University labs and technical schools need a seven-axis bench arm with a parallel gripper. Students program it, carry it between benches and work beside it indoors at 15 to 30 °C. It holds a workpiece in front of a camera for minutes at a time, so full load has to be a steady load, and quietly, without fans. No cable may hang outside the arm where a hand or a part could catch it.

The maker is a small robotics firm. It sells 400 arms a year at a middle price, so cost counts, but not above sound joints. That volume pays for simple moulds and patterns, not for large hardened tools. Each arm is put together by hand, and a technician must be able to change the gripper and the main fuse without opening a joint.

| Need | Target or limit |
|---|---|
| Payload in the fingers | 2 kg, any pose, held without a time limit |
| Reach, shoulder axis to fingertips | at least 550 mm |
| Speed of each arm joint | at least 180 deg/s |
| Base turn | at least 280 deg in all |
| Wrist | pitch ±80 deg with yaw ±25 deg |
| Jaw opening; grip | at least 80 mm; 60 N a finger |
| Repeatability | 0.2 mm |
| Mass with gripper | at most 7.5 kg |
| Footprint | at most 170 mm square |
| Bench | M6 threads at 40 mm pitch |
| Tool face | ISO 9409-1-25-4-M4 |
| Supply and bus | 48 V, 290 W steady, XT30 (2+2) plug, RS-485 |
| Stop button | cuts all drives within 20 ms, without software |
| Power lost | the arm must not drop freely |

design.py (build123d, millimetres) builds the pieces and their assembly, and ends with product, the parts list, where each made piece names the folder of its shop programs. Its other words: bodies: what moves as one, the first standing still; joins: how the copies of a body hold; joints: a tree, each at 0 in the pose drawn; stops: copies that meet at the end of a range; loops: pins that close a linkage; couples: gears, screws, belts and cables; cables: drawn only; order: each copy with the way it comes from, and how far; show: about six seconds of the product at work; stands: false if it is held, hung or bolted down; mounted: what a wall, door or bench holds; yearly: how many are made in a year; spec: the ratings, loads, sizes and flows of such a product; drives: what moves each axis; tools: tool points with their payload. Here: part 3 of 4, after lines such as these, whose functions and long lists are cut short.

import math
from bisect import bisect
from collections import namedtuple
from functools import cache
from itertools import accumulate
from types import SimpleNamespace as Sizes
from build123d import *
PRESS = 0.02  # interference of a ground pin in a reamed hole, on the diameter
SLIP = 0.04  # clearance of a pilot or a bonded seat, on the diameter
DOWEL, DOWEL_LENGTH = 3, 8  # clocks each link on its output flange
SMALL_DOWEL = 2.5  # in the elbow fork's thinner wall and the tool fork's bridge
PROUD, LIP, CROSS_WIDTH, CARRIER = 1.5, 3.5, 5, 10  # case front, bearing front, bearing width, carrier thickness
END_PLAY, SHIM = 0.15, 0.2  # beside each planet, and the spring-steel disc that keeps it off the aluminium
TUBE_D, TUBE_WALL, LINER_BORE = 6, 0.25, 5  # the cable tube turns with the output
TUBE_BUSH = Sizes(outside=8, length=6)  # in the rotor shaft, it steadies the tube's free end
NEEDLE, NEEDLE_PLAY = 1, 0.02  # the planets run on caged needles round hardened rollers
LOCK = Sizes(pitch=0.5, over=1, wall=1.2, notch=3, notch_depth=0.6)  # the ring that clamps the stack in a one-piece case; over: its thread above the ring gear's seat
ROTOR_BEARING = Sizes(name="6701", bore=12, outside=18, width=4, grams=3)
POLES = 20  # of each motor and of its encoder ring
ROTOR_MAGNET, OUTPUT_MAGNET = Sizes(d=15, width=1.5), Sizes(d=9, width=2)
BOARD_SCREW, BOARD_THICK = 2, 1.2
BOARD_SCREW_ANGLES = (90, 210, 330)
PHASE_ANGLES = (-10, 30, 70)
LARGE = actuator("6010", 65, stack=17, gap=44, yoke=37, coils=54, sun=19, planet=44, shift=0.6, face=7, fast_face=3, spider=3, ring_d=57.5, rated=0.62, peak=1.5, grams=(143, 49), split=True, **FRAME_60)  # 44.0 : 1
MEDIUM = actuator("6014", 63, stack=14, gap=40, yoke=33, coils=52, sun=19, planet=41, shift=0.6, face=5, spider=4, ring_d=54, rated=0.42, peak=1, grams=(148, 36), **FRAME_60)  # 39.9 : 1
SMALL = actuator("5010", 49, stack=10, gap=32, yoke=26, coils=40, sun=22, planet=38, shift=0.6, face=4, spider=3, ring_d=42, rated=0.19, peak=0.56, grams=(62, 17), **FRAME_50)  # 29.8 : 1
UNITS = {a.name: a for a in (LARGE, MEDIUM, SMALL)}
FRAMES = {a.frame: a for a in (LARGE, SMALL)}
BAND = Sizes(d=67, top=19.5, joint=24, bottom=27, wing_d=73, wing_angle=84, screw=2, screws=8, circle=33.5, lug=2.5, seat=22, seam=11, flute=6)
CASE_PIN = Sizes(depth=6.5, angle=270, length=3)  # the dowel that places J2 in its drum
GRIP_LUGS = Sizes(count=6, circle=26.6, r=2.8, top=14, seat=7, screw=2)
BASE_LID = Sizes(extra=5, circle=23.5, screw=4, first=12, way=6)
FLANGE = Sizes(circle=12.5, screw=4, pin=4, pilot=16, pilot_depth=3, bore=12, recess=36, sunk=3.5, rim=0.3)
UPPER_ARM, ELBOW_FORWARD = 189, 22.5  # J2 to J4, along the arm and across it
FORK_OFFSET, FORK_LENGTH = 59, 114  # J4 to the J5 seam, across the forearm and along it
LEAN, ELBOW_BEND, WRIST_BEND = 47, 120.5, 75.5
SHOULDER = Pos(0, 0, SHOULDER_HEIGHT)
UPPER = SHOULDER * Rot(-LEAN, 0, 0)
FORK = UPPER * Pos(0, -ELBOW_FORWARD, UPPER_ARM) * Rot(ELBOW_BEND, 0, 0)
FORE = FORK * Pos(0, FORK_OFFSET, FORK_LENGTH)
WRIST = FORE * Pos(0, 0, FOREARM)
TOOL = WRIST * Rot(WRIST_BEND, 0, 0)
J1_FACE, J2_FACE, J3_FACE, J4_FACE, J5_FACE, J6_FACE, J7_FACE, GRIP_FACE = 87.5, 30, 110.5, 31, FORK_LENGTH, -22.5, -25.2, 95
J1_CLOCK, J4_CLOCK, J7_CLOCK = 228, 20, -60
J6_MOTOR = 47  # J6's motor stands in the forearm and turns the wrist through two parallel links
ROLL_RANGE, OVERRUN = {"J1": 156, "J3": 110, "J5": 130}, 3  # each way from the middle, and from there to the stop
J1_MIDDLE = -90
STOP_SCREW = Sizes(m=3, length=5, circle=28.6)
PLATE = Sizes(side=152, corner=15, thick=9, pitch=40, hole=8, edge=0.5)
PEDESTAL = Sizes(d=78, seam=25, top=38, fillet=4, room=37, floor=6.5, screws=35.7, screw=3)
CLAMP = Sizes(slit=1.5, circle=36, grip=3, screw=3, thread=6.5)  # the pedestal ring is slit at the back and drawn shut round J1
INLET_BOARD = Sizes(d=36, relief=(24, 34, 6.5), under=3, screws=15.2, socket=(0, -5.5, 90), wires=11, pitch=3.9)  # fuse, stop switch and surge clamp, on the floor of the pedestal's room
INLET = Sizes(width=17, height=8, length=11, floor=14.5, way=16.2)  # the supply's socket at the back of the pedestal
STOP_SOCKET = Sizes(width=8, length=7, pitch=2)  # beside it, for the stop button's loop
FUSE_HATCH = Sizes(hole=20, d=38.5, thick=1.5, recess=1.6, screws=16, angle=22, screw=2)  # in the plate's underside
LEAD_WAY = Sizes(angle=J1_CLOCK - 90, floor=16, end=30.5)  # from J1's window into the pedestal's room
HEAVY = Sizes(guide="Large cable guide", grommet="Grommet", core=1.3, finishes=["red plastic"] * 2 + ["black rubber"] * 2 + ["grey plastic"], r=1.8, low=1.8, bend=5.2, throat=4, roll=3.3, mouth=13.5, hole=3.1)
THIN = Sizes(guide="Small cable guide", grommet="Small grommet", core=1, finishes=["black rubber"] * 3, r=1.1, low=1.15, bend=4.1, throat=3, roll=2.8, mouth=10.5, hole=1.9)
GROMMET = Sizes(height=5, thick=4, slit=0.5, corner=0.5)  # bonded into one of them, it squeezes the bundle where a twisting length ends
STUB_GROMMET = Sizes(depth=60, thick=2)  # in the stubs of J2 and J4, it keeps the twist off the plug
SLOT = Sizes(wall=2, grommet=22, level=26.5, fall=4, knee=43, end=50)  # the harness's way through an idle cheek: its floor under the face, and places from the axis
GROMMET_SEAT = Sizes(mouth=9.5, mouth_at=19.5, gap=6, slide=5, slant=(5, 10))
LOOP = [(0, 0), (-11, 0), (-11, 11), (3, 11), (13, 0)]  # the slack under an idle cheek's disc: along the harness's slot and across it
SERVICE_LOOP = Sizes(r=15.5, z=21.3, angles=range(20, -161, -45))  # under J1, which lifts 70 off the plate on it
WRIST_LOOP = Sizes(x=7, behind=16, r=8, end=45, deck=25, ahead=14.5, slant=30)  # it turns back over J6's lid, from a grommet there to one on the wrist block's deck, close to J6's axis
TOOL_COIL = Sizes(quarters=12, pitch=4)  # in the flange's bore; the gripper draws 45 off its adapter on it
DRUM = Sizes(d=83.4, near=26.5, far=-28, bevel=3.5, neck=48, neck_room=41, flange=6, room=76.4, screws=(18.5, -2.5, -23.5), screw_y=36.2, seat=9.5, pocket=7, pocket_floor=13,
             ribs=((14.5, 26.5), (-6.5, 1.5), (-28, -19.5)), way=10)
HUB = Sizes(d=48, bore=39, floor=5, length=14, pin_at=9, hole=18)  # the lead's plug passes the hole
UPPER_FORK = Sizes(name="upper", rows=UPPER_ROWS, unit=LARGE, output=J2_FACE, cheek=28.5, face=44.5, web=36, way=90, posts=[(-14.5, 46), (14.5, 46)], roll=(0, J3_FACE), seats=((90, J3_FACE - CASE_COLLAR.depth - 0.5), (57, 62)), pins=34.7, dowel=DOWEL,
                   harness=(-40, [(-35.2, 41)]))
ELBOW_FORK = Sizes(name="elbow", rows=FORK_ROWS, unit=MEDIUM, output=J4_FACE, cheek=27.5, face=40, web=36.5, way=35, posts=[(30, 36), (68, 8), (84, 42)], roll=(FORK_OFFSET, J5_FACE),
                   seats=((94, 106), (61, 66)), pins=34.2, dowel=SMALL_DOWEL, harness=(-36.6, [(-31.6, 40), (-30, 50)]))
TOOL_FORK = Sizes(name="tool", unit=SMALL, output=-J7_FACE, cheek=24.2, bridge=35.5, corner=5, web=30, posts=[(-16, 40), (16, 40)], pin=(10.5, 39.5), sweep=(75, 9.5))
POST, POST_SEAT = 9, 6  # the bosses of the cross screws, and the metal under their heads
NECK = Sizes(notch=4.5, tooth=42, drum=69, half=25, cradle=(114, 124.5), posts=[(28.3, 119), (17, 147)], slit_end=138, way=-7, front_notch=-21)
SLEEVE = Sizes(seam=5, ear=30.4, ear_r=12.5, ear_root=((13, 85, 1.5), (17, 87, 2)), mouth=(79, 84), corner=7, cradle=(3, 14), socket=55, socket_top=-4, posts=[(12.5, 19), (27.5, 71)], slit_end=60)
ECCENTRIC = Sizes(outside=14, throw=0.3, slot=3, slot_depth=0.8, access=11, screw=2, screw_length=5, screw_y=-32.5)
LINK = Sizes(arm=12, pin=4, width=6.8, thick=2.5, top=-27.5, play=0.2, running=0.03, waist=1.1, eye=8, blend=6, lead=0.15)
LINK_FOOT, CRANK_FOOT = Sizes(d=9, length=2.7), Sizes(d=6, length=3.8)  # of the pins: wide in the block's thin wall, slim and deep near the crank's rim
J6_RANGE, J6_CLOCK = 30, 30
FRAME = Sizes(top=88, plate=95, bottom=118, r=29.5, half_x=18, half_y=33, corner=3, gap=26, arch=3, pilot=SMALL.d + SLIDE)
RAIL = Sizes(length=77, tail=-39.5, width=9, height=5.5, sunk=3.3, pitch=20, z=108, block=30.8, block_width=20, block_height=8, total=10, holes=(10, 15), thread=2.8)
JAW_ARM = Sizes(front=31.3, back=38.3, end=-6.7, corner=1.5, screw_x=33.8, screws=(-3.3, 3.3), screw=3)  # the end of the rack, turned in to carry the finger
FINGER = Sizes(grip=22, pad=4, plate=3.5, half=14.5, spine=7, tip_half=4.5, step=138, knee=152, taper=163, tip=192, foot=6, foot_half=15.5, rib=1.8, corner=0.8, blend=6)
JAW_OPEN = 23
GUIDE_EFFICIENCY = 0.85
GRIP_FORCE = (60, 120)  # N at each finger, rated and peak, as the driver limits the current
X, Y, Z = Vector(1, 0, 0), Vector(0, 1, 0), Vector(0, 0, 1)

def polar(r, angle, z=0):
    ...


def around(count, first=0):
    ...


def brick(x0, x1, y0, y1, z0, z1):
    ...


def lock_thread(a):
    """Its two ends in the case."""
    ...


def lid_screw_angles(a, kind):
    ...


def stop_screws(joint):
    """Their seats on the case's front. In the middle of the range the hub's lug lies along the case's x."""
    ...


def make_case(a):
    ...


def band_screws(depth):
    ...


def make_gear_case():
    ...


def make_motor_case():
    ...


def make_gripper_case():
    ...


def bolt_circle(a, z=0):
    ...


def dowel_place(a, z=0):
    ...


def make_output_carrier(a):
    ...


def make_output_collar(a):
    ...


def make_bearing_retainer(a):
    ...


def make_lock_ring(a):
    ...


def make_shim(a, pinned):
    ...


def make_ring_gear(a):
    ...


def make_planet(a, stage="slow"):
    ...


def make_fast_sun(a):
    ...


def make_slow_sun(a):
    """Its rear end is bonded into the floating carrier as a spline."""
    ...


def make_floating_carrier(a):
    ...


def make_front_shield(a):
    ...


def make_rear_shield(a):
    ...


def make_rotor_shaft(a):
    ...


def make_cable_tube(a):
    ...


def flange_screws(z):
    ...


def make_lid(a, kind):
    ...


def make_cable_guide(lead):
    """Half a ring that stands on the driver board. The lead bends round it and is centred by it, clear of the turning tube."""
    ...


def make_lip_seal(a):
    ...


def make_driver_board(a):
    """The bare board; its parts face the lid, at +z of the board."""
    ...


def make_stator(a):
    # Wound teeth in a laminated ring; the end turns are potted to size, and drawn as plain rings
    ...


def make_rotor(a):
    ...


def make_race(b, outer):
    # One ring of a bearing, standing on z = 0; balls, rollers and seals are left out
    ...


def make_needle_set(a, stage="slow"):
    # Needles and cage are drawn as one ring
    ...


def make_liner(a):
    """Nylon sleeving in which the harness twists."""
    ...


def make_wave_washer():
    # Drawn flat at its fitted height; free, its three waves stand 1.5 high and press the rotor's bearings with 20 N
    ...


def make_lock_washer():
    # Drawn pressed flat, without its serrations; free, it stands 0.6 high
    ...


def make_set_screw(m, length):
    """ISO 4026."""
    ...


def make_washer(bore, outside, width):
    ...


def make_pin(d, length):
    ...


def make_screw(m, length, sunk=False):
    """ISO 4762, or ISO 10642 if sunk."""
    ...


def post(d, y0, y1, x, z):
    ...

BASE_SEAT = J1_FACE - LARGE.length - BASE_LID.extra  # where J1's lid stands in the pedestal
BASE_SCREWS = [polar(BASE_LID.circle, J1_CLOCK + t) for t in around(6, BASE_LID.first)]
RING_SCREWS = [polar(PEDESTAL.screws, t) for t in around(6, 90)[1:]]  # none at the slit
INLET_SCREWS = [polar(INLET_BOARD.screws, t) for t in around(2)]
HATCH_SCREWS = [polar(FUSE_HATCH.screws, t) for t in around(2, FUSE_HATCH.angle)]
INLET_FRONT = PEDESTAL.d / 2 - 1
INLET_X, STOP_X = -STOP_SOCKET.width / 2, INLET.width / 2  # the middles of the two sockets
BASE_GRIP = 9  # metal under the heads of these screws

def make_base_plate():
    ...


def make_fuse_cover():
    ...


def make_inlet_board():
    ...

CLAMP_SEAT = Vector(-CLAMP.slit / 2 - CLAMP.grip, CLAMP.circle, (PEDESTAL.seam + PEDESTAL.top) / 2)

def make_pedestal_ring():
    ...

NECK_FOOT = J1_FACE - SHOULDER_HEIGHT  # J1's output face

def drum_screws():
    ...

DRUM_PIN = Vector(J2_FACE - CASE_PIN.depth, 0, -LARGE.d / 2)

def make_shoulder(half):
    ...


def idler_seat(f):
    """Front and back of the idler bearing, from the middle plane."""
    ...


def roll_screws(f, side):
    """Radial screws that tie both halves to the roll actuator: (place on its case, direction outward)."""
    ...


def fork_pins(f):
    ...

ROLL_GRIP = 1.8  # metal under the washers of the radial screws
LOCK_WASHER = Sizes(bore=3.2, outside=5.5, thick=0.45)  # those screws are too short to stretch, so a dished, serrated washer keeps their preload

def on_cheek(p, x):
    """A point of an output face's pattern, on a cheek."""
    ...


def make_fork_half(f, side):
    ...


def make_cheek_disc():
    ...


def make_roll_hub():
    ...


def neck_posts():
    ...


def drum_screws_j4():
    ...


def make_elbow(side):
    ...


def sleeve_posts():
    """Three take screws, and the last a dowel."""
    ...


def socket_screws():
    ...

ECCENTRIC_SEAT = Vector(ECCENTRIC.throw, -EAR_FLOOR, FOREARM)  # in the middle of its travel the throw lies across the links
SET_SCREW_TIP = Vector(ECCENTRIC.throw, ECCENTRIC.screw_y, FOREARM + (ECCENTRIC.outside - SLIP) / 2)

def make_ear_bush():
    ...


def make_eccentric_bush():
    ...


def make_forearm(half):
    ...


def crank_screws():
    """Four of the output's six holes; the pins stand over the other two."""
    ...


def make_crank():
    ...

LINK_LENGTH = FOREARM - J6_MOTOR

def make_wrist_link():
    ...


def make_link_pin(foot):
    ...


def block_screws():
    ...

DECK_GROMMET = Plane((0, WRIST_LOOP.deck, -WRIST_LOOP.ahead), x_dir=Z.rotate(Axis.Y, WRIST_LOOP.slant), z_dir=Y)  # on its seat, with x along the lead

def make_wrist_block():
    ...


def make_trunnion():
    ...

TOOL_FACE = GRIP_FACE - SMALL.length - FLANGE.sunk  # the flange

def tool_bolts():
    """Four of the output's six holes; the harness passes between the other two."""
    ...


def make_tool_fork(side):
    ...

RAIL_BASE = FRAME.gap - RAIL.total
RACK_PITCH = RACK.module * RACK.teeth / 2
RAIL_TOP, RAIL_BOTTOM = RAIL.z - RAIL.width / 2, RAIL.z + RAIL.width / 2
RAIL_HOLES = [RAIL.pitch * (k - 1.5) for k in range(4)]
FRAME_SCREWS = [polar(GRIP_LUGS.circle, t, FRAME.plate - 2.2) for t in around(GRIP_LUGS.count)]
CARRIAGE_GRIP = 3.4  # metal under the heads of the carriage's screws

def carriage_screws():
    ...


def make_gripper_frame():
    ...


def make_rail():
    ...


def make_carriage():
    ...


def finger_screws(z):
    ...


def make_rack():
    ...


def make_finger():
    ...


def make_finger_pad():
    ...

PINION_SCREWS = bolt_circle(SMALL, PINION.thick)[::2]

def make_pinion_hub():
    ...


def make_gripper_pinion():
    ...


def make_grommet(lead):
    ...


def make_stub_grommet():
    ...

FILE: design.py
def make_inlet_socket():
    # A socket for two power and two data contacts; its keyed mouth is drawn as a rectangle
    z, half = INLET.floor, INLET.width / 2 - 0.05
    with BuildPart() as socket:
        add([brick(-half, half, INLET_FRONT - INLET.length, INLET_FRONT, z, z + INLET.height), brick(-half, half, INLET_FRONT - 4, INLET_FRONT, z, PEDESTAL.seam - 0.05)])
        add(brick(-7, 7, INLET_FRONT - 7, INLET_FRONT, z + 1.3, z + INLET.height - 1.3), mode=Mode.SUBTRACT)
        add([post(d, INLET_FRONT - 7, INLET_FRONT - 1, x, z + INLET.height / 2) for d, x in ((2, -4.5), (2, 0.5), (0.7, 4), (0.7, 5.8))])
    return socket.part


def make_stop_socket():
    # Its keyed mouth and the latch's catch are drawn as a rectangle
    s, z, half = STOP_SOCKET, INLET.floor, STOP_SOCKET.width / 2 - 0.05
    with BuildPart() as socket:
        add([brick(-half, half, INLET_FRONT - s.length, INLET_FRONT, z, z + INLET.height), brick(-half, half, INLET_FRONT - 4, INLET_FRONT, z, PEDESTAL.seam - 0.05)])
        add(brick(-2.8, 2.8, INLET_FRONT - 5, INLET_FRONT, z + 1.3, z + INLET.height - 1.3), mode=Mode.SUBTRACT)
        add([post(0.6, INLET_FRONT - 5, INLET_FRONT - 1, way * s.pitch / 2, z + INLET.height / 2) for way in (1, -1)])
    return socket.part


# ---------------------------------------------------------------- where each copy stands, what it moves with, and how it goes in
PLACES, BODIES, JOINS, JOINTS, COUPLES, DRIVES, STOPS, FASTENERS = {}, {"base": []}, [], [], [], [], [], {}


def put(piece, place, body):
    PLACES.setdefault(piece, []).append(place)
    BODIES.setdefault(body, []).append(name := f"{piece}-{len(PLACES[piece])}")
    return name


def point(frame, p):
    return [round(v, 4) for v in (frame * Pos(Vector(p))).position]


def way(frame, v):
    return [round(c, 6) for c in (frame * Pos(Vector(v))).position - frame.position]


def join(kind, host, *copies):
    JOINS.extend([c, host, kind] for c in copies)


def step(copies, frame=None, side=None, travel=70):
    copies = [copies] if isinstance(copies, str) else list(copies)
    return {"put": copies, "from": way(frame, side), "travel": travel} if frame else {"put": copies}


def group(name, *steps):
    return {"group": name, "steps": list(steps)}


def screws(m, length, frame, seats, out, body, sunk=False, travel=None):
    """A step that puts screws on their seats; out is the way their heads face. Sunk heads lie 0.1 under the surface."""
    name = f"{'Sunk screw' if sunk else 'Screw'} M{m}x{length}"
    FASTENERS[name] = f"{'ISO10642' if sunk else 'ISO4762'} M{m}x{length}"
    return step([put(name, frame * Plane(Vector(p) - out * (0.1 * sunk), z_dir=out).location, body) for p in seats], frame, out, travel or length + 45)


def dowel(frame, at, out, body, host, d=DOWEL):
    """A step that presses a dowel in, its inner end at that place."""
    join("press", host, pin := put("Dowel" if d == DOWEL else "Small dowel", frame * Plane(at, z_dir=out).location, body))
    return step(pin, frame, out, 12)


def hinge(name, on, moves, frame, at=(0, 0, 0), axis=Z, **more):
    JOINTS.append({"name": name, "type": "hinge", "on": on, "moves": moves, "at": point(frame, at), "axis": way(frame, axis), **more})


def stage_size(a, stage):
    """What follows the name of a stage's planets and needle sets."""
    return a.name + " narrow" * (a.faces[stage] < a.face)


def build_actuator(tag, a, frame, angle, link, output, joint, lid, case="Case"):
    """All copies of one actuator, with its output turned by angle; they go together as the group of that tag."""
    at = lambda depth=0, turned=0: frame * Rot(0, 0, turned) * Pos(0, 0, -depth)
    rear, front = (lambda copies, travel=75: step(copies, frame, -Z, travel)), (lambda copies: step(copies, frame, Z, 20))
    spider, rotor = f"{tag} floating carrier", f"{tag} rotor"
    turns = {output: angle, spider: angle * a.stage, rotor: angle * a.ratio}
    fixed = lambda piece, depth=0: put(piece, at(depth), link)
    on = lambda body, piece, depth=0: put(piece, at(depth, turns[body]), body)
    u = Sizes(tag=tag, a=a, frame=frame, link=link, out=at(0, angle), lead=HEAVY if tag in ("J1", "J2", "J3", "J4") else THIN, top=at(a.ledge + BOARD_THICK) * Rot(0, 180, 0))

    u.case = fixed("Gear case 6010" if a is LARGE else "Gripper case" if case != "Case" else f"Case {a.name}")
    back = u.back = fixed("Motor case 6010") if a is LARGE else u.case
    cross = [fixed(f"Output bearing {a.frame} outer", LIP + CROSS_WIDTH), on(output, f"Output bearing {a.frame} inner", LIP + CROSS_WIDTH)]
    lock = back if a.split else fixed(f"Lock ring {a.name}")  # what clamps the stack
    retainer, ring, seal = fixed(f"Bearing retainer {a.name}"), fixed(f"Ring gear {a.name}"), fixed(f"Lip seal {a.frame}")
    pattern = a.frame if a.orbit == FRAMES[a.frame].orbit else a.name  # rollers on a circle of their own need their own carrier and shim
    u.carrier, collar, tube = (on(output, piece) for piece in (f"Output carrier {pattern}", f"Output collar {a.frame}", f"Cable tube {a.frame}"))
    floating, slow_sun = on(spider, f"Floating carrier {a.name}"), on(spider, f"Slow sun {a.name}")
    axle, fast_sun, u.rotor = (on(rotor, f"{piece} {a.name}") for piece in ("Rotor shaft", "Fast sun", "Rotor"))
    u.stator, shields = fixed(f"Stator {a.name}"), [fixed(f"Front shield {a.name}"), fixed(f"Rear shield {a.frame}")]
    races = [[fixed("Rotor bearing outer", d + ROTOR_BEARING.width), on(rotor, "Rotor bearing inner", d + ROTOR_BEARING.width)] for d in (a.front_bearing, a.rear_bearing)]
    wave, magnets = fixed("Wave washer", a.rear), [on(rotor, "Rotor encoder magnet", a.floor), on(output, "Output encoder magnet", a.tube)]
    shims, bush = [on(output, f"Carrier shim {pattern}", CARRIER + SHIM), fixed(f"Shield shim {a.frame}", a.wall)], on(rotor, "Tube bush", a.floor)
    u.board, u.lid = put(f"Driver board {a.frame}" + " fused" * (tag == "J5"), at(a.ledge) * Rot(0, 180, 0), link), fixed(f"{lid} lid {a.frame}")

    hinge(spider, output, spider, frame, (0, 0, -a.mid))  # it has no bearing, and floats between its planets and the slow ones
    hinge(rotor, link, rotor, frame, (0, 0, -a.core))
    rollers, planets, needles = {}, {}, {}
    for stage, start, depth, body, host, sun in (("slow", 0, a.slow, output, u.carrier, spider), ("fast", a.mid, a.fast, spider, floating, rotor)):
        rollers[stage], planets[stage], needles[stage] = [], [], []
        for k, t in enumerate(around(3, turns[body]), 1):
            name, p = f"{tag} {stage} planet {k}", polar(a.orbit, t, -depth)
            spin = t + 180 + 180 / a.planet + (t - turns[sun]) * a.sun / a.planet
            rollers[stage].append(put(f"Roller {a.pin}x{a.rollers[stage]}", frame * Pos(polar(a.orbit, t, -start - a.rollers[stage])), body))
            planets[stage].append(put(f"Planet {stage_size(a, stage)}", frame * Pos(p) * Rot(0, 0, spin), name))
            needles[stage].append(put(f"Needle set {stage_size(a, stage)}", frame * Pos(p - Z * (a.faces[stage] - 0.1)), name))
            hinge(name, body, name, frame, p - Z * a.faces[stage] / 2)
            drive, ratio = (joint, 1) if stage == "slow" else (spider, a.stage / (a.stage - 1))
            COUPLES.append({"follows": name, "drive": drive, "ratio": -ratio * a.ring / a.planet, "between": [planets[stage][-1], ring]})
        join("press", host, *rollers[stage])
        ratio, gear_copy = (a.planet / a.sun, slow_sun) if stage == "slow" else (a.stage * a.planet / a.ring, fast_sun)
        COUPLES.append({"follows": sun, "drive": f"{tag} {stage} planet 1", "ratio": -ratio, "between": [gear_copy, planets[stage][0]]})

    join("press", u.case, seal, ring)
    if a.split:
        join("press", back, ring)
    join("press", u.carrier, cross[1])
    join("press", axle, fast_sun, races[0][1], races[1][1], bush)
    for host, copy in ((u.case, cross[0]), (u.carrier, tube), (u.carrier, collar), (u.carrier, shims[0]), (shields[0], shims[1]), (floating, slow_sun), (back, u.stator), (back, shields[1]),
                       (axle, u.rotor), (axle, magnets[0]), (tube, magnets[1]), (shields[0], races[0][0]), (shields[1], races[1][0])):
        join("glue", host, copy)

    pinned = [] if tag in ("J6", "Gripper") else [dowel(u.out, dowel_place(a, -4), Z, output, u.carrier)]  # while the bare carrier lies on the anvil
    steps = [step(u.case), rear(cross), rear(retainer), group(f"{tag} output", step(u.carrier), rear(rollers["slow"], 20), *pinned, rear(shims[0], 10), rear(tube)), rear(f"@{tag} output"), front(seal), front(collar), rear(ring),
             rear(needles["slow"]), rear(planets["slow"]), group(spider, step(floating), front(slow_sun), rear(rollers["fast"], 20)), rear(f"@{spider}"), rear(needles["fast"]), rear(planets["fast"]),
             group(f"{tag} front shield", step(shields[0]), front(shims[1])), rear(f"@{tag} front shield"), rear(lock)]
    for p in band_screws(BAND.seat) if a.split else ():  # each goes into its flute from the side, then down
        one = screws(BAND.screw, 6, frame, [p], Z, link)
        steps.append({"put": one["put"], "path": [way(frame, Z * 6.5), way(frame, Vector(p.X, p.Y, 0) * 0.3)]})
    steps += [rear(u.stator), group(rotor, step(axle), rear(u.rotor, 30), front(races[0]), rear(races[1], 20), front(fast_sun), rear(bush, 10)), rear(f"@{rotor}"), rear(wave, 30), rear(shields[1], 30),
              rear(magnets[0], 20), rear(magnets[1], 20), rear(u.board, 20), screws(BOARD_SCREW, 4, frame, [polar(a.board_screws, t, -a.ledge - BOARD_THICK) for t in BOARD_SCREW_ANGLES], -Z, link)]
    u.lid_screws = [screws(a.lid_screw, round((a.d - a.skirt) / 2), frame, [polar(a.d / 2, t, -a.lid_screw_depth)], polar(1, t), link, True) for t in lid_screw_angles(a, lid.lower())]
    if tag in ("J1", "J3", "J5", "J7"):  # the lead is threaded through guide and liner, and plugged, before the guide is seated
        join("glue", tube, liner := on(output, f"Liner {a.frame}"))
        join("glue", u.board, guide := put(u.lead.guide, u.top, link))
        steps += [step(liner, frame, Z, 70), rear(guide, 20)]
    if lid != "Tool":
        steps += [rear(u.lid, 20), *u.lid_screws]
    if tag in ("J2", "J4"):
        join("glue", u.lid, plug := fixed("Stub grommet", STUB_GROMMET.depth + STUB_GROMMET.thick))
        steps.append(rear(plug, 10))
    u.steps = steps
    return u


def driven(name, u, on, moves, frame, at, axis, limits, speed=200, torques=None):
    rated, peak = torques or (u.a.rated, u.a.peak)
    hinge(name, on, moves, frame, at, axis, range=limits)
    DRIVES.append({"joint": name, "by": [u.stator, u.rotor], "rated": rated, "peak": peak, "speed": speed, "brake": False})


def idler(a, frame, x, body, stub_body, host):
    """The two rings of an idler bearing whose inner face lies at x."""
    place = frame * Plane((x, 0, 0), z_dir=X * math.copysign(1, x)).location
    rings = [put(f"Idler bearing {a.frame} outer", place, body), put(f"Idler bearing {a.frame} inner", place, stub_body)]
    join("glue", host, rings[0])
    return rings


def grommet(lead, frame, start, toward, opening, body, host, travel=8):
    """A step that bonds a grommet into its way, from a place on the harness toward another; it goes in from the way's open side."""
    along = (toward - start).normalized()
    join("glue", host, copy := put(lead.grommet, frame * Plane(start, x_dir=opening.cross(along), z_dir=along).location, body))
    return step(copy, frame, opening, travel)


def slot_grommet(f):
    """The two ends of its hole."""
    return [on_cheek(polar(SLOT.grommet + r, f.way), SLOT.wall - f.face + GROMMET.height / 2) for r in (0, GROMMET.thick)]


def slide_grommet(f, frame, body, host):
    """The step that puts it in by the disc's opening. Still free, it is spread round the lead and turned slit to the floor; wet with silicone, it slides along the lead, whose loop is held, down to its shoulders."""
    inward, (aside, out) = -on_cheek(polar(1, f.way), 0), GROMMET_SEAT.slant
    bonded = grommet(HEAVY, frame, *slot_grommet(f), -X, body, host)
    return {"put": bonded["put"], "path": [way(frame, inward * GROMMET_SEAT.slide), way(frame, inward * aside - X * out)]}


def roll_hub(u, body):
    u.hub = put("Roll hub", u.out, body)
    stops = screws(STOP_SCREW.m, STOP_SCREW.length, u.frame, stop_screws(u.tag), Z, u.link)
    STOPS.extend({"joint": u.tag, "at": way * (ROLL_RANGE[u.tag] + OVERRUN), "between": [u.hub, screw]} for way, screw in zip((1, -1), stops["put"]))
    pinned = group(f"{u.tag} hub", step(u.hub), dowel(u.out, Vector(0, -HUB.bore / 2, HUB.pin_at), -Y, body, u.hub))
    return [stops, pinned, step(f"@{u.tag} hub", u.out, Z, 15), screws(4, 12, u.out, bolt_circle(MEDIUM, HUB.floor), Z, body)]


def radial_screw(frame, seat, out, body):
    """The steps that put a lock washer into its recess, and the screw on it."""
    washer = put("Lock washer", frame * Plane(seat, z_dir=out).location, body)
    return [step(washer, frame, out, 10), screws(3, 6, frame, [seat + out * LOCK_WASHER.thick], out, body)]


def build_fork(f, title, frame, body, pitch, roll, next_body):
    """The driven half goes on the output, and the roll actuator into it. The lead is plugged in the open, and its slack drawn out by the disc's opening as the idle half closes over it.
    When that half is screwed down, the grommet is slid in on the lead, and the slack laid under the disc."""
    near, far = put(f"{title} driven half", frame, body), put(f"{title} idle half", frame, body)
    rings = idler(f.unit, frame, -idler_seat(f)[0], body, pitch.link, far)
    discs = [put("Cheek disc", frame * Plane((side * f.face, 0, 0), z_dir=X * side).location, body) for side in (1, -1)]
    join("glue", near, discs[0])
    join("glue", far, discs[1])
    radial = [s for side in (1, -1) for p, out in roll_screws(f, side) for s in radial_screw(frame, p + out * ROLL_GRIP, out, body)]
    return [group(title, step(near), *(dowel(frame, p + X * DOWEL_LENGTH / 2, -X, body, near, f.dowel) for p in fork_pins(f))), step(f"@{title}", frame, X, 60),
            screws(4, 12, frame, [on_cheek(p, f.web) for p in bolt_circle(f.unit)], X, body, True),
            group(roll.tag, *roll.steps, *roll_hub(roll, next_body)), step(f"@{roll.tag}", frame, -X, 80),
            step(rings, frame, -X, 15), step(far, frame, -X, 60),
            screws(3, 12, frame, [(-POST_SEAT, y, z) for y, z in f.posts], -X, body), *radial, slide_grommet(f, frame, body, far), step(discs[0], frame, X, 10), step(discs[1], frame, -X, 10)]


def sideways(frame, at):
    """The frame of an actuator whose output faces +x."""
    return frame * Plane(at, x_dir=Y, z_dir=X).location


WORLD = Location()
J1 = build_actuator("J1", LARGE, Pos(0, 0, J1_FACE) * Rot(0, 0, J1_CLOCK), -J1_CLOCK, "base", "shoulder", "J1", "Base")
J2 = build_actuator("J2", LARGE, sideways(SHOULDER, (J2_FACE, 0, 0)), -LEAN, "shoulder", "upper arm", "J2", "Idler")
J3 = build_actuator("J3", MEDIUM, UPPER * Pos(0, 0, J3_FACE) * Rot(0, 0, -90), 90, "upper arm", "elbow", "J3", "Plain")
J4 = build_actuator("J4", MEDIUM, sideways(UPPER, (J4_FACE, -ELBOW_FORWARD, UPPER_ARM)) * Rot(0, 0, J4_CLOCK), ELBOW_BEND - J4_CLOCK, "elbow", "fork", "J4", "Idler")
J5 = build_actuator("J5", MEDIUM, FORE * Rot(0, 0, -90), 90, "fork", "forearm", "J5", "Plain")
J6 = build_actuator("J6", SMALL, FORE * Plane((0, J6_FACE, J6_MOTOR), x_dir=X, z_dir=-Y).location, J6_CLOCK, "forearm", "crank", "crank", "Plain")
J7 = build_actuator("J7", SMALL, WRIST * Plane((J7_FACE, 0, 0), x_dir=-Y, z_dir=-X).location * Rot(0, 0, J7_CLOCK), 90 - J7_CLOCK - WRIST_BEND, "wrist", "tool", "J7", "Idler")
GRIP = build_actuator("Gripper", SMALL, TOOL * Pos(0, 0, GRIP_FACE) * Rot(0, 0, 90), -90, "tool", "pinion", "gripper", "Tool", "Gripper case")

RACK_LEAD = math.pi * RACK_PITCH / 180  # mm a degree of the pinion
GRIP_TORQUES = [round(2 * force * RACK_PITCH / 1000 / GUIDE_EFFICIENCY, 2) for force in GRIP_FORCE]
GRIP_RANGE = [-JAW_OPEN / RACK_LEAD, FINGER.grip / RACK_LEAD]
driven("J1", J1, "base", "shoulder", J1.frame, (0, 0, 0), Z, [J1_MIDDLE - ROLL_RANGE["J1"], J1_MIDDLE + ROLL_RANGE["J1"]])
driven("J2", J2, "shoulder", "upper arm", SHOULDER, (0, 0, 0), X, [LEAN - 90, LEAN + 90])  # 0 to 180 from lying back
driven("J3", J3, "upper arm", "elbow", J3.frame, (0, 0, 0), Z, [-ROLL_RANGE["J3"], ROLL_RANGE["J3"]])  # -20 to 200, drawn at 90
driven("J4", J4, "elbow", "fork", FORK, (0, 0, 0), X, [-ELBOW_BEND, 180 - ELBOW_BEND])  # from straight to folded
driven("J5", J5, "fork", "forearm", FORE, (0, 0, 0), Z, [-ROLL_RANGE["J5"], ROLL_RANGE["J5"]])
# The tool fork meets the ears if J6 and J7 are both near their ends, so the controller couples their limits:
# J6 has its whole range with J7 between 55 up and 75 down, and narrows to 8 at 90 up and to 15 at 90 down.
driven("J6", J6, "forearm", "wrist", WRIST, (0, 0, 0), -Y, [-J6_RANGE, J6_RANGE])
driven("J7", J7, "wrist", "tool", WRIST, (0, 0, 0), -X, [WRIST_BEND - 90, WRIST_BEND + 90])
driven("gripper", GRIP, "tool", "pinion", GRIP.frame, (0, 0, 0), Z, GRIP_RANGE, 360, GRIP_TORQUES)
LINK_PINS = {f"{side} link": Vector(way * LINK.arm, LINK.top - LINK.thick / 2, J6_MOTOR) for side, way in (("far", -1), ("near", 1))}
hinge("crank", "forearm", "crank", J6.frame)
for name, pin in LINK_PINS.items():
    hinge(name, "crank", name, FORE, pin, -Y)


def build_base():
    """J1's lead is plugged into the inlet board with J1 held above the ring. The ring is drawn shut round J1 before the screws from below pull it down."""
    plate, ring = put("Base plate", WORLD, "base"), put("Pedestal ring", WORLD, "base")
    sockets = [put("Inlet socket", Pos(INLET_X, 0, 0), "base"), put("Stop socket", Pos(STOP_X, 0, 0), "base")]
    board, cover = put("Inlet board", Pos(0, 0, PEDESTAL.floor), "base"), put("Fuse cover", Pos(0, 0, hatch := FUSE_HATCH.recess - FUSE_HATCH.thick), "base")
    join("glue", plate, *sockets)
    join("clamp", J1.back, ring)
    return [group("J1", *J1.steps), group("pedestal", step(plate), step(board, WORLD, Z, 25), screws(BOARD_SCREW, 4, WORLD, [p + Z * (PEDESTAL.floor + BOARD_THICK) for p in INLET_SCREWS], Z, "base"),
                                          *(step(socket, WORLD, Z, 15) for socket in sockets), step(ring, WORLD, Z, 15), step("@J1", WORLD, Z, 30),
                                          screws(BASE_LID.screw, 14, WORLD, [p + Z * (BASE_SEAT - BASE_GRIP) for p in BASE_SCREWS], -Z, "base"), screws(CLAMP.screw, 10, WORLD, [CLAMP_SEAT], -X, "base"),
                                          screws(PEDESTAL.screw, 25, WORLD, [p + Z * (PLATE.thick - 2) for p in RING_SCREWS], -Z, "base"),
                                          step(cover, WORLD, -Z, 10), screws(FUSE_HATCH.screw, 5, WORLD, [p + Z * hatch for p in HATCH_SCREWS], -Z, "base", True)), step("@pedestal")]


def build_shoulder():
    housing, cap = put("Shoulder housing", SHOULDER, "shoulder"), put("Shoulder cap", SHOULDER, "shoulder")
    join("clamp", J2.case, housing, cap)
    STOPS.extend({"joint": "J1", "at": J1_MIDDLE + way * (ROLL_RANGE["J1"] + OVERRUN), "between": [housing, J1.case]} for way in (1, -1))
    return [group("neck", step(housing), dowel(SHOULDER, DRUM_PIN - Z * (DOWEL_LENGTH - CASE_PIN.length), Z, "shoulder", housing)), step("@neck", WORLD, Z, 15),
            screws(4, 12, SHOULDER, bolt_circle(LARGE, NECK_FOOT + DRUM.flange), Z, "shoulder"), group("J2", *J2.steps), step("@J2", WORLD, Z), step(cap, WORLD, Z),
            screws(3, 16, SHOULDER, [p + Z * DRUM.seat for p in drum_screws()], Z, "shoulder")]


DRUM_WAY = on_cheek(polar(NECK.drum / 2, J4_CLOCK - 90), 0) + Vector(0, -ELBOW_FORWARD, UPPER_ARM)
BRIDGE_WAY = Z * (TOOL_FORK.bridge + GROMMET.height / 2)
LID_HOLD = [Vector(WRIST_LOOP.x, J6_FACE + SMALL.length + GROMMET.height / 2, J6_MOTOR - WRIST_LOOP.behind + z) for z in (GROMMET.thick, 0)]  # the ends of the grommets' holes, on J6 and on the deck
DECK_HOLD = [DECK_GROMMET.from_local_coords((way * GROMMET.thick / 2, 0, GROMMET.height / 2)) for way in (-1, 1)]


def build_elbow():
    """J3's lead is laid through the drum's notch before J4 slides in, and plugged at the drum's open end."""
    housing, cap = put("Elbow housing", UPPER, "elbow"), put("Elbow cap", UPPER, "elbow")
    join("clamp", J3.hub, housing, cap)
    return [group("J4", *J4.steps), step(housing, UPPER, -Y, 60), grommet(HEAVY, UPPER, DRUM_WAY - X * 14, DRUM_WAY - X * 18, on_cheek(polar(1, J4_CLOCK + 90), 0), "elbow", housing),
            step("@J4", UPPER, X, 75), *(screws(3, 6, UPPER, [p], out, "elbow", True) for p, out in drum_screws_j4()),
            step(cap, UPPER, Y, 50), screws(3, 12, UPPER, [(x, POST_SEAT, z) for x, z in neck_posts()], Y, "elbow")]


def build_forearm():
    """J6, the links and the wrist are joined on the bench, pins up and in view, and the lower half is set over them. The eccentric is set when the upper half is on."""
    lower, upper = put("Forearm lower half", FORE, "forearm"), put("Forearm upper half", FORE, "forearm")
    crank, block = put("Crank", J6.frame, "crank"), put("Wrist block", WRIST, "wrist")
    links = [put("Wrist link", FORE * Plane(p - Y * LINK.thick / 2 + Z * LINK_LENGTH * (p.X < 0), x_dir=Z * p.X, z_dir=Y).location, name) for name, p in LINK_PINS.items()]
    pins = [[put(piece, FORE * Plane(p + Z * z + Y * (LINK.thick / 2 + LINK.play), z_dir=Y).location, body) for p in LINK_PINS.values()]
            for piece, z, body in (("Crank pin", 0, "crank"), ("Link pin", LINK_LENGTH, "wrist"))]
    ears = {half: WRIST * Plane((0, half * SLEEVE.ear, 0), z_dir=Y * half).location for half in (-1, 1)}
    trunnions = {half: put("Trunnion", place, "wrist") for half, place in ears.items()}
    bush, eccentric = put("Ear bush", ears[1], "forearm"), put("Eccentric bush", FORE * Plane(ECCENTRIC_SEAT, x_dir=X, z_dir=-Y).location, "forearm")
    set_screw = put("Set screw", FORE * Pos(SET_SCREW_TIP + Z * ECCENTRIC.screw_length), "forearm")
    *screwed, pinned = sleeve_posts()
    join("press", crank, *pins[0])
    join("press", block, *pins[1], *trunnions.values())
    join("glue", upper, bush)
    join("clamp", J5.hub, lower, upper)
    return [group("J6", *J6.steps, group("pinned crank", step(crank), step(pins[0], FORE, -Y, 10)), step("@pinned crank", J6.frame, Z, 10), screws(SMALL.bolt, 10, J6.frame, crank_screws(), Z, "crank", True)),
            group("J7", *J7.steps),
            group("wrist", step(block), step(trunnions[-1], FORE, -Y, 10), step(trunnions[1], FORE, Y, 10), step(pins[1], FORE, -Y, 10), step("@J7", WRIST, -X, 65),
                  *(screws(SMALL.case_screw, 8, WRIST, [p], out, "wrist", True) for p, out in block_screws())),
            group("forearm shell", step(lower), dowel(FORE, Vector(pinned[0], SLEEVE.seam - DOWEL_LENGTH / 2, pinned[1]), Y, "forearm", lower), step(eccentric, FORE, Y, 10), step(set_screw, FORE, Z, 10)),
            group("forearm", step("@J6"), step(links, FORE, -Y, 10), step("@wrist", FORE, Y, 10), step("@forearm shell", FORE, -Y, 70),
                  *(screws(SMALL.case_screw, 6, FORE, [p], out, "forearm", True) for p, out in socket_screws()),
                  grommet(THIN, FORE, *LID_HOLD, Y, "forearm", J6.lid), grommet(THIN, WRIST, *DECK_HOLD, Y, "wrist", block)),
            step("@forearm", FORE, -Y, 65), group("forearm top", step(upper), step(bush, FORE, -Y, 10)), step("@forearm top", FORE, Y, 40),
            screws(3, 12, FORE, [(x, SLEEVE.seam - POST_SEAT, z) for x, z in screwed], -Y, "forearm")]

def build_gripper():
    frame, hub, pinion = put("Gripper frame", TOOL, "tool"), put("Pinion hub", GRIP.out, "pinion"), put("Gripper pinion", GRIP.out, "pinion")
    join("glue", hub, pinion)
    steps = [*GRIP.steps, step(frame, TOOL, Z, 15), screws(GRIP_LUGS.screw, 10, TOOL, FRAME_SCREWS, Z, "tool"),
             step(hub, TOOL, Z, 30), screws(SMALL.bolt, 10, GRIP.out, PINION_SCREWS, Z, "pinion", True), step(pinion, TOOL, Z, 30)]
    fingers = []
    for jaw, at in (("near jaw", TOOL), ("far jaw", TOOL * Rot(0, 0, 180))):
        carriage = put("Guide carriage", at, "tool")
        rail, rack, finger, pad = (put(piece, at, jaw) for piece in ("Guide rail", "Rack", "Finger", "Finger pad"))
        join("glue", finger, pad)
        JOINTS.append({"name": jaw, "type": "slide", "on": "tool", "moves": jaw, "at": point(at, (0, RAIL_BASE + 3, RAIL.z)), "axis": way(at, X), "range": [-FINGER.grip, JAW_OPEN]})
        COUPLES.append({"follows": jaw, "drive": "gripper", "ratio": -RACK_LEAD, "between": [rack, pinion]})
        head = RAIL_BASE + RAIL.height - RAIL.sunk
        fingers += [group(f"{jaw} finger", step(finger), step(pad, at, -X, 10)), step(f"@{jaw} finger", at, Z, 10),
                    screws(JAW_ARM.screw, 16, at, finger_screws(RAIL_TOP), -Z, jaw, travel=20)]
        steps += [group(jaw, step(rack), step(rail, at, Y, 10), screws(3, 5, at, [(x, head, RAIL.z) for x in RAIL_HOLES], Y, jaw), step(carriage, at, -X, 60)),
                  step(f"@{jaw}", at, Z, 30), screws(3, 6, at, [(x, FRAME.gap + CARRIAGE_GRIP, z) for x, z in carriage_screws()], Y, "tool")]
    return group("gripper", *steps, *fingers)


def build_tool():
    """The fork is closed first; the gripper's lid is screwed to its flange. The gripper is plugged to the drawn-out coil and slid over the lid."""
    far, near = put("Tool fork driven half", TOOL, "tool"), put("Tool fork idle half", TOOL, "tool")
    rings = idler(SMALL, TOOL, idler_seat(TOOL_FORK)[0], "tool", "wrist", near)
    join("press", GRIP.lid, pin := put("Flange pin", TOOL * Pos(FLANGE.circle, 0, TOOL_FACE - DOWEL_LENGTH / 2), "tool"))
    return [group("tool fork", step(far), grommet(THIN, TOOL, BRIDGE_WAY - X * 14, BRIDGE_WAY - X * 18, -Z, "tool", far), dowel(TOOL, Vector(-DOWEL_LENGTH / 2, *TOOL_FORK.pin), X, "tool", far, SMALL_DOWEL)),
            step("@tool fork", TOOL, -X, 50), screws(SMALL.bolt, 10, TOOL, tool_bolts(), -X, "tool"),
            group("tool idler", step(near), step(rings, TOOL, -X, 40)), step("@tool idler", TOOL, X, 50), screws(3, 12, TOOL, [(-POST_SEAT, y, z) for y, z in TOOL_FORK.posts], -X, "tool"),
            group("adapter", step(GRIP.lid), step(pin, TOOL, -Z, 10)), step("@adapter", TOOL, Z, 15), screws(FLANGE.screw, 12, TOOL, flange_screws(TOOL_FACE + FLANGE.sunk + SMALL.lid_wall), Z, "tool", True),
            build_gripper(), step("@gripper", TOOL, Z, 15), *GRIP.lid_screws]


ORDER = [*build_base(), *build_shoulder(), *build_fork(UPPER_FORK, "Upper arm", UPPER, "upper arm", J2, J3, "elbow"), *build_elbow(),
         *build_fork(ELBOW_FORK, "Elbow fork", FORK, "fork", J4, J5, "forearm"), *build_forearm(), *build_tool()]
LINKS = ["J1", "J2", "J3", "J4", "J5", "J6", "J7", "gripper", "crank", *LINK_PINS]
JOINTS.sort(key=lambda j: LINKS.index(j["name"]) if j["name"] in LINKS else len(LINKS))

# ---------------------------------------------------------------- cables
# The plugs are left out


def corners(body, frame, *points, bend=None):
    return [(body, Vector(point(frame, p)), bend) for p in points]


def stations(lead, path):
    """Body, place and heading along straight runs with round corners."""
    ways = [(b[1] - a[1]).normalized() for a, b in zip(path, path[1:])]
    yield *path[0][:2], ways[0]
    for (body, p, bend), before, after in zip(path[1:], ways, ways[1:]):
        reach = (bend or lead.bend) * math.tan(math.radians(before.get_angle(after) / 2))
        yield from [(body, p - before * reach, before), (body, p + after * reach, after)] if reach > 0.05 else [(body, p, after)]
    yield *path[-1][:2], ways[-1]


def bundle(lead, *paths):
    """The lead's cores side by side; from the end of one path to the start of the next they hang free."""
    cables, places = [{"d": lead.core, "finish": f, "through": []} for f in lead.finishes], [s for path in paths for s in stations(lead, path)]
    heading, last = places[0][2], None
    side = heading.cross(Vector(1, 2, 3)).normalized()
    for body, p, ahead in places:
        side, heading = side - (heading + ahead) * (side.dot(ahead) / (1 + heading.dot(ahead))), ahead
        if last is None or (p - last).dot(ahead) > 0.3:
            for cable, t in zip(cables, around(len(cables))):
                across_bundle = polar(lead.r - lead.core / 2, t)
                cable["through"].append([body, point(WORLD, p + side * across_bundle.X + ahead.cross(side) * across_bundle.Y), way(WORLD, ahead)])
            last = p
    return cables


def on_board(u, angle, *points):
    """Places over a driver board, as (distance from the axis, height) toward that angle."""
    return corners(u.link, u.top, *(polar(r, angle, height) for r, height in points))


def by_window(u, r, rise=0):
    """From so far off the axis to the first socket."""
    low = (HEAVY if u.a.frame == "60" else THIN).low
    return on_board(u, 270, (r, low + rise), (u.a.rim_socket, low))


def by_socket(u, *points):
    """From the second socket toward the axis."""
    return on_board(u, u.a.out_angle, (u.lead.mouth, u.lead.low), *points)


def by_tube(u, output):
    """From the second socket over the guide and along the cable tube, where the cores twist."""
    lead, top = u.lead, u.lead.roll + u.lead.r + 0.3
    slope = math.acos(1 - (top - lead.low) / (2 * lead.bend))
    reach, foot = lead.bend * math.tan(slope / 2), lead.bend * (1 + 2 * math.sin(slope))
    return by_socket(u, (foot - reach, lead.low), (lead.bend + reach, top), (0, top)) + corners(output, u.frame, (0, 0, -12))


def by_stub(u):
    """From the second socket out along the axis."""
    return by_socket(u, (0, u.lead.low))


def by_cheek(f):
    """From the stub round a loop under the disc, through the grommet and along the slot."""
    (x, beyond), level = f.harness, slot_grommet(f)[0].X
    loop = [on_cheek(polar(along, f.way) + polar(aside, f.way + 90), x) for along, aside in LOOP]
    return loop + [on_cheek(polar(r, f.way), x) for x, r in ((level, SLOT.grommet - 3), (level, SLOT.level + 1), *beyond)]


def by_pedestal():
    """From the inlet board once round the room, and up to J1's window."""
    s, mouth = SERVICE_LOOP, Vector(*INLET_BOARD.socket[:2], PEDESTAL.floor + BOARD_THICK + HEAVY.low)
    way_in = [polar(r, LEAD_WAY.angle, LEAD_WAY.floor + HEAVY.r + 0.4) for r in (9, LARGE.rim_socket + HEAVY.bend)]
    return corners("base", WORLD, mouth, mouth + Y * 5, (0, 5, s.z), *(polar(s.r, t, s.z) for t in s.angles), *way_in) + by_window(J1, LARGE.rim_socket + HEAVY.bend)


def over_lid():
    """Out of J6's hatch, through the grommet on its lid and round the turn of the free loop."""
    w, (first, second) = WRIST_LOOP, LID_HOLD
    rise = by_socket(J6, (6.5, THIN.low), (2, first.Y - J6_FACE - SMALL.ledge - BOARD_THICK))
    back = corners("forearm", FORE, second - Z * w.r, second - (Z + 2 * X) * w.r, (w.x - 2 * w.r, second.Y, w.end), bend=w.r)
    return rise + corners("forearm", FORE, (w.x, first.Y, J6_MOTOR - 2)) + back


def over_deck():
    """Through the grommet on the wrist block to J7's window."""
    first, second = DECK_HOLD
    return corners("wrist", WRIST, first, second, second + (second - first) * 0.9 + Y * 0.55) + by_window(J7, 32.7)


def by_flange():
    """From J7's liner along the tool fork, through its grommet, and round the coil to the gripper's second socket."""
    c, r, cheek = TOOL_COIL, THIN.bend, J7_FACE - THIN.bend
    coil = [polar(r * math.sqrt(2), 255 + 90 * k, BRIDGE_WAY.Z + c.pitch * (k + 0.5) / 4) for k in range(c.quarters)]
    entry = BRIDGE_WAY - X * (r * 2 / math.sqrt(3))
    return corners("tool", TOOL, (cheek, 0, 0), BRIDGE_WAY + X * cheek, entry, *coil) + by_socket(GRIP, (7, THIN.low))[::-1]


def wire(d, finish, body, frame, *places):
    return {"d": d, "finish": finish, "through": [[body, point(frame, p), way(frame, heading)] for p, heading in places]}


def phase_leads(u):
    """From the end turns through the rear shield; where those lie outside the shield's holes, the leads leave their bore at a slant."""
    a, back, bore = u.a, u.a.core + u.a.stack + u.a.turns, (u.a.gap + 1) / 2
    start = lambda t: [(polar(a.phases, t, -back), -Z)] if bore <= a.phases else [(polar(bore, t, a.turns / 2 - back), -polar(1, t, 1).normalized()), (polar(a.phases, t, -a.floor), -Z)]
    return [wire(1.2, finish, u.link, u.frame, *start(t), (polar(a.phases, t, -a.ledge), -Z))
            for t, finish in zip(PHASE_ANGLES, ("yellow plastic", "blue plastic", "green plastic"))]


def inlet_leads():
    """Plus and return in AWG 18, the bus pair and the stop loop, from the two sockets to the inlet board."""
    b, z, top = INLET_BOARD, INLET.floor + INLET.height / 2, PEDESTAL.floor + BOARD_THICK
    starts = [(INLET_X + 2 * (k - 1.5), INLET_FRONT - INLET.length) for k in range(4)] + [(STOP_X + way * STOP_SOCKET.pitch / 2, INLET_FRONT - STOP_SOCKET.length) for way in (-1, 1)]
    cores = [(1.8, "red plastic"), (1.8, "black rubber"), *[(1, "grey plastic")] * 2, *[(1, "yellow plastic")] * 2]
    in_way = lambda x: [((x - 2.5 * (x > 0), y, z), -Y) for y in (INLET_FRONT - INLET.length - 2.5, PEDESTAL.room / 2)]
    return [wire(*core, "base", WORLD, ((x, y, z), -Y), *in_way(x), ((b.pitch * (k - 2.5), b.wires, top), -Z)) for k, (core, (x, y)) in enumerate(zip(cores, starts))]


CABLES = [
    *inlet_leads(),
    *bundle(HEAVY, by_pedestal()),
    *bundle(HEAVY, by_tube(J1, "shoulder") + corners("shoulder", SHOULDER, (0, 0, -35.2)) + by_window(J2, 35.2)),
    *bundle(HEAVY, by_stub(J2) + corners("upper arm", UPPER, *by_cheek(UPPER_FORK)) + by_window(J3, 35.2, 1)),
    *bundle(HEAVY, by_tube(J3, "elbow") + corners("elbow", UPPER, (0, 0, 134), DRUM_WAY - X * 9.5) + by_window(J4, NECK.drum / 2)),
    *bundle(HEAVY, by_stub(J4) + corners("fork", FORK, *by_cheek(ELBOW_FORK), (-30.5, FORK_OFFSET, 44)) + by_window(J5, 30.5)),
    *bundle(THIN, by_tube(J5, "forearm") + corners("forearm", FORE, (0, 0, 10.5)) + by_window(J6, 29)),
    *bundle(THIN, over_lid(), over_deck()),
    *bundle(THIN, by_tube(J7, "tool") + by_flange()),
    *(c for u in (J1, J2, J3, J4, J5, J6, J7, GRIP) for c in phase_leads(u)),
]


def copies(name, piece):
    return [place * piece for place in PLACES[name]]


if __name__ == "__main__":
    assembly = Compound(children=[
        *copies("Base plate", make_base_plate()),  # Base plate
        *copies("Pedestal ring", make_pedestal_ring()),  # Pedestal ring
        *copies("Shoulder housing", make_shoulder(-1)),  # Shoulder housing
        *copies("Shoulder cap", make_shoulder(1)),  # Shoulder cap
        *copies("Upper arm driven half", make_fork_half(UPPER_FORK, 1)),  # Upper arm driven half
        *copies("Upper arm idle half", make_fork_half(UPPER_FORK, -1)),  # Upper arm idle half
        *copies("Elbow housing", make_elbow(-1)),  # Elbow housing
        *copies("Elbow cap", make_elbow(1)),  # Elbow cap
        *copies("Elbow fork driven half", make_fork_half(ELBOW_FORK, 1)),  # Elbow fork driven half
        *copies("Elbow fork idle half", make_fork_half(ELBOW_FORK, -1)),  # Elbow fork idle half
        *copies("Forearm lower half", make_forearm(-1)),  # Forearm lower half
        *copies("Forearm upper half", make_forearm(1)),  # Forearm upper half
        *copies("Wrist block", make_wrist_block()),  # Wrist block
        *copies("Wrist link", make_wrist_link()),  # Wrist link
        *copies("Tool fork driven half", make_tool_fork(-1)),  # Tool fork driven half
        *copies("Tool fork idle half", make_tool_fork(1)),  # Tool fork idle half
        *copies("Cheek disc", make_cheek_disc()),  # Cheek disc
        *copies("Gripper case", make_gripper_case()),  # Gripper case
        *copies("Gripper frame", make_gripper_frame()),  # Gripper frame
        *copies("Gripper pinion", make_gripper_pinion()),  # Gripper pinion
        *copies("Finger", make_finger()),  # Finger
        *copies("Finger pad", make_finger_pad()),  # Finger pad
        *copies("Guide carriage", make_carriage()),  # Guide carriage
        *copies("Guide rail", make_rail()),  # Guide rail
        *copies("Gear case 6010", make_gear_case()),  # Gear case 6010
        *copies("Motor case 6010", make_motor_case()),  # Motor case 6010
        *copies("Output bearing 60 outer", make_race(Sizes(bore=LARGE.flange, outside=LARGE.cross, width=CROSS_WIDTH), outer=True)),  # Output bearing 60 outer
        *copies("Output bearing 60 inner", make_race(Sizes(bore=LARGE.flange, outside=LARGE.cross, width=CROSS_WIDTH), outer=False)),  # Output bearing 60 inner
        *copies("Bearing retainer 6010", make_bearing_retainer(LARGE)),  # Bearing retainer 6010
        *copies("Ring gear 6010", make_ring_gear(LARGE)),  # Ring gear 6010
        *copies("Lip seal 60", make_lip_seal(LARGE)),  # Lip seal 60
        *copies("Output carrier 60", make_output_carrier(LARGE)),  # Output carrier 60
        *copies("Output collar 60", make_output_collar(LARGE)),  # Output collar 60
        *copies("Cable tube 60", make_cable_tube(LARGE)),  # Cable tube 60
        *copies("Floating carrier 6010", make_floating_carrier(LARGE)),  # Floating carrier 6010
        *copies("Slow sun 6010", make_slow_sun(LARGE)),  # Slow sun 6010
        *copies("Rotor shaft 6010", make_rotor_shaft(LARGE)),  # Rotor shaft 6010
        *copies("Fast sun 6010", make_fast_sun(LARGE)),  # Fast sun 6010
        *copies("Rotor 6010", make_rotor(LARGE)),  # Rotor 6010
        *copies("Stator 6010", make_stator(LARGE)),  # Stator 6010
        *copies("Front shield 6010", make_front_shield(LARGE)),  # Front shield 6010
        *copies("Rear shield 60", make_rear_shield(LARGE)),  # Rear shield 60
        *copies("Rotor bearing outer", make_race(ROTOR_BEARING, outer=True)),  # Rotor bearing outer
        *copies("Rotor bearing inner", make_race(ROTOR_BEARING, outer=False)),  # Rotor bearing inner
        *copies("Wave washer", make_wave_washer()),  # Wave washer
        *copies("Rotor encoder magnet", make_washer(ROTOR_BEARING.bore + 0.05, ROTOR_MAGNET.d, ROTOR_MAGNET.width)),  # Rotor encoder magnet
        *copies("Output encoder magnet", make_washer(TUBE_D + SLIP, OUTPUT_MAGNET.d, OUTPUT_MAGNET.width)),  # Output encoder magnet
        *copies("Driver board 60", make_driver_board(LARGE)),  # Driver board 60
        *copies("Driver board 60 fused", make_driver_board(LARGE)),  # Driver board 60 fused
        *copies("Base lid 60", make_lid(LARGE, "base")),  # Base lid 60
        *copies("Planet 6010", make_planet(LARGE)),  # Planet 6010
        *copies("Needle set 6010", make_needle_set(LARGE)),  # Needle set 6010
        *copies("Planet 6010 narrow", make_planet(LARGE, "fast")),  # Planet 6010 narrow
        *copies("Needle set 6010 narrow", make_needle_set(LARGE, "fast")),  # Needle set 6010 narrow
        *copies("Liner 60", make_liner(LARGE)),  # Liner 60
        *copies("Idler lid 60", make_lid(LARGE, "idler")),  # Idler lid 60
        *copies("Case 6014", make_case(MEDIUM)),  # Case 6014
        *copies("Bearing retainer 6014", make_bearing_retainer(MEDIUM)),  # Bearing retainer 6014
        *copies("Ring gear 6014", make_ring_gear(MEDIUM)),  # Ring gear 6014
        *copies("Output carrier 6014", make_output_carrier(MEDIUM)),  # Output carrier 6014
        *copies("Floating carrier 6014", make_floating_carrier(MEDIUM)),  # Floating carrier 6014
        *copies("Slow sun 6014", make_slow_sun(MEDIUM)),  # Slow sun 6014
        *copies("Rotor shaft 6014", make_rotor_shaft(MEDIUM)),  # Rotor shaft 6014
        *copies("Fast sun 6014", make_fast_sun(MEDIUM)),  # Fast sun 6014
        *copies("Rotor 6014", make_rotor(MEDIUM)),  # Rotor 6014
        *copies("Stator 6014", make_stator(MEDIUM)),  # Stator 6014
        *copies("Front shield 6014", make_front_shield(MEDIUM)),  # Front shield 6014
        *copies("Plain lid 60", make_lid(LARGE, "plain")),  # Plain lid 60
        *copies("Planet 6014", make_planet(MEDIUM)),  # Planet 6014
        *copies("Needle set 6014", make_needle_set(MEDIUM)),  # Needle set 6014
        *copies("Case 5010", make_case(SMALL)),  # Case 5010
        *copies("Output bearing 50 outer", make_race(Sizes(bore=SMALL.flange, outside=SMALL.cross, width=CROSS_WIDTH), outer=True)),  # Output bearing 50 outer
        *copies("Output bearing 50 inner", make_race(Sizes(bore=SMALL.flange, outside=SMALL.cross, width=CROSS_WIDTH), outer=False)),  # Output bearing 50 inner
        *copies("Bearing retainer 5010", make_bearing_retainer(SMALL)),  # Bearing retainer 5010
        *copies("Ring gear 5010", make_ring_gear(SMALL)),  # Ring gear 5010
        *copies("Lip seal 50", make_lip_seal(SMALL)),  # Lip seal 50
        *copies("Output carrier 50", make_output_carrier(SMALL)),  # Output carrier 50
        *copies("Output collar 50", make_output_collar(SMALL)),  # Output collar 50
        *copies("Cable tube 50", make_cable_tube(SMALL)),  # Cable tube 50
        *copies("Floating carrier 5010", make_floating_carrier(SMALL)),  # Floating carrier 5010
        *copies("Slow sun 5010", make_slow_sun(SMALL)),  # Slow sun 5010
        *copies("Rotor shaft 5010", make_rotor_shaft(SMALL)),  # Rotor shaft 5010
        *copies("Fast sun 5010", make_fast_sun(SMALL)),  # Fast sun 5010
        *copies("Rotor 5010", make_rotor(SMALL)),  # Rotor 5010
        *copies("Stator 5010", make_stator(SMALL)),  # Stator 5010
        *copies("Front shield 5010", make_front_shield(SMALL)),  # Front shield 5010
        *copies("Rear shield 50", make_rear_shield(SMALL)),  # Rear shield 50
        *copies("Driver board 50", make_driver_board(SMALL)),  # Driver board 50
        *copies("Plain lid 50", make_lid(SMALL, "plain")),  # Plain lid 50
        *copies("Planet 5010", make_planet(SMALL)),  # Planet 5010
        *copies("Needle set 5010", make_needle_set(SMALL)),  # Needle set 5010
        *copies("Idler lid 50", make_lid(SMALL, "idler")),  # Idler lid 50
        *copies("Liner 50", make_liner(SMALL)),  # Liner 50
        *copies("Tool lid 50", make_lid(SMALL, "tool")),  # Tool lid 50
        *copies("Inlet socket", make_inlet_socket()),  # Inlet socket
        *copies("Inlet board", make_inlet_board()),  # Inlet board
        *copies("Stop socket", make_stop_socket()),  # Stop socket
        *copies("Fuse cover", make_fuse_cover()),  # Fuse cover
        *copies("Idler bearing 60 outer", make_race(LARGE.idler, outer=True)),  # Idler bearing 60 outer
        *copies("Idler bearing 60 inner", make_race(LARGE.idler, outer=False)),  # Idler bearing 60 inner
        *copies("Roll hub", make_roll_hub()),  # Roll hub
        *copies("Grommet", make_grommet(HEAVY)),  # Grommet
        *copies("Small grommet", make_grommet(THIN)),  # Small grommet
        *copies("Large cable guide", make_cable_guide(HEAVY)),  # Large cable guide
        *copies("Small cable guide", make_cable_guide(THIN)),  # Small cable guide
        *copies("Crank", make_crank()),  # Crank
        *copies("Crank pin", make_link_pin(CRANK_FOOT)),  # Crank pin
        *copies("Link pin", make_link_pin(LINK_FOOT)),  # Link pin
        *copies("Trunnion", make_trunnion()),  # Trunnion
        *copies("Ear bush", make_ear_bush()),  # Ear bush
        *copies("Eccentric bush", make_eccentric_bush()),  # Eccentric bush
        *copies("Set screw", make_set_screw(ECCENTRIC.screw, ECCENTRIC.screw_length)),  # Set screw
        *copies("Idler bearing 50 outer", make_race(SMALL.idler, outer=True)),  # Idler bearing 50 outer
        *copies("Idler bearing 50 inner", make_race(SMALL.idler, outer=False)),  # Idler bearing 50 inner
        *copies("Pinion hub", make_pinion_hub()),  # Pinion hub
        *copies("Rack", make_rack()),  # Rack
        *copies("Dowel", make_pin(DOWEL, DOWEL_LENGTH)),  # Dowel
        *copies("Small dowel", make_pin(SMALL_DOWEL, DOWEL_LENGTH)),  # Small dowel
        *copies("Lock washer", make_lock_washer()),  # Lock washer
        *copies("Lock ring 6014", make_lock_ring(MEDIUM)),  # Lock ring 6014
        *copies("Lock ring 5010", make_lock_ring(SMALL)),  # Lock ring 5010
        *copies("Carrier shim 60", make_shim(LARGE, pinned=True)),  # Carrier shim 60
        *copies("Carrier shim 6014", make_shim(MEDIUM, pinned=True)),  # Carrier shim 6014
        *copies("Carrier shim 50", make_shim(SMALL, pinned=True)),  # Carrier shim 50
        *copies("Shield shim 60", make_shim(LARGE, pinned=False)),  # Shield shim 60
        *copies("Shield shim 50", make_shim(SMALL, pinned=False)),  # Shield shim 50
        *copies("Tube bush", make_washer(TUBE_D + 2 * SLIP, TUBE_BUSH.outside + PRESS, TUBE_BUSH.length)),  # Tube bush
        *copies("Stub grommet", make_stub_grommet()),  # Stub grommet
        *copies("Flange pin", make_pin(FLANGE.pin, DOWEL_LENGTH)),  # Flange pin
        *copies("Roller 4x7", make_pin(4, 7)),  # Roller 4x7
        *copies("Roller 4x14", make_pin(4, 14)),  # Roller 4x14
        *copies("Roller 6x6", make_pin(6, 6)),  # Roller 6x6
        *copies("Roller 6x9", make_pin(6, 9)),  # Roller 6x9
        *copies("Roller 6x15", make_pin(6, 15)),  # Roller 6x15
        *copies("Roller 6x17", make_pin(6, 17)),  # Roller 6x17
        *copies("Screw M2x10", make_screw(2, 10)),  # Screw M2x10
        *copies("Screw M2x4", make_screw(2, 4)),  # Screw M2x4
        *copies("Screw M2x6", make_screw(2, 6)),  # Screw M2x6
        *copies("Screw M3x10", make_screw(3, 10)),  # Screw M3x10
        *copies("Screw M3x12", make_screw(3, 12)),  # Screw M3x12
        *copies("Screw M3x16", make_screw(3, 16)),  # Screw M3x16
        *copies("Screw M3x25", make_screw(3, 25)),  # Screw M3x25
        *copies("Screw M3x5", make_screw(3, 5)),  # Screw M3x5
        *copies("Screw M3x6", make_screw(3, 6)),  # Screw M3x6
        *copies("Screw M4x12", make_screw(4, 12)),  # Screw M4x12
        *copies("Screw M4x14", make_screw(4, 14)),  # Screw M4x14
        *copies("Sunk screw M2.5x5", make_screw(2.5, 5, sunk=True)),  # Sunk screw M2.5x5
        *copies("Sunk screw M2.5x6", make_screw(2.5, 6, sunk=True)),  # Sunk screw M2.5x6
        *copies("Sunk screw M2.5x8", make_screw(2.5, 8, sunk=True)),  # Sunk screw M2.5x8
        *copies("Sunk screw M2x4", make_screw(2, 4, sunk=True)),  # Sunk screw M2x4
        *copies("Sunk screw M2x5", make_screw(2, 5, sunk=True)),  # Sunk screw M2x5
        *copies("Sunk screw M3x10", make_screw(3, 10, sunk=True)),  # Sunk screw M3x10
        *copies("Sunk screw M3x6", make_screw(3, 6, sunk=True)),  # Sunk screw M3x6
        *copies("Sunk screw M4x12", make_screw(4, 12, sunk=True)),  # Sunk screw M4x12
    ])

SILVER, BLACK = "#c4c7d2 paint", "#1c1c20 anodised aluminium"
ALUMINIUM, CAST, HARD_ALUMINIUM = "aluminium 6061-T6", "aluminium A356", "aluminium 7075-T6"
GEAR_STEEL, TOUGH_STEEL = "case-hardening steel 16MnCr5", "alloy steel 42CrMo4"


def made(material, finish, *names, **more):
    return {n: {"folder": n.lower().replace(" ", "_"), "material": material, "finish": finish, **more} for n in names}


def bought(title, material, finish, *names, **more):
    return {n: {"bought": title, "material": material, "finish": finish, **more} for n in names}


def sized(*names):
    return [f"{n} {size}" for n in names for size in UNITS]


def framed(*names):
    return [f"{n} {size}" for n in names for size in FRAMES]


def bearing(name, title, grams):
    return bought(title, "bearing steel 100Cr6", "steel", f"{name} outer", f"{name} inner", grams=grams / 2)


def needles(a, stage):
    length = a.faces[stage] - 0.2
    return bought(f"needle roller and cage assembly {a.pin} x {a.pin + 2 * NEEDLE} x {length:g}", "bearing steel 100Cr6", "steel", f"Needle set {stage_size(a, stage)}", grams=round((a.pin + NEEDLE) * length / 75, 1))

def lock_threads(a, male):
    ends = (a.lock, a.core - 0.2) if male else lock_thread(a)
    return {"threads": [{"male": male, "d": a.thread, "pitch": LOCK.pitch, "from": [0, 0, -ends[0]], "to": [0, 0, -ends[1]]}]}


def motor(a):
    title = f"frameless brushless motor {a.name} 48 V, {a.stator} x {a.stack} stack, {POLES} poles, potted, {a.torques[0]} N m rated, {a.torques[1]} N m peak"
    return {**bought(title, "copper", "copper", f"Stator {a.name}", grams=a.grams[0]), **bought(title, "steel", "nickel", f"Rotor {a.name}", grams=a.grams[1])}


PIECES = {
    **made(ALUMINIUM, SILVER, "Base plate", "Pedestal ring"),
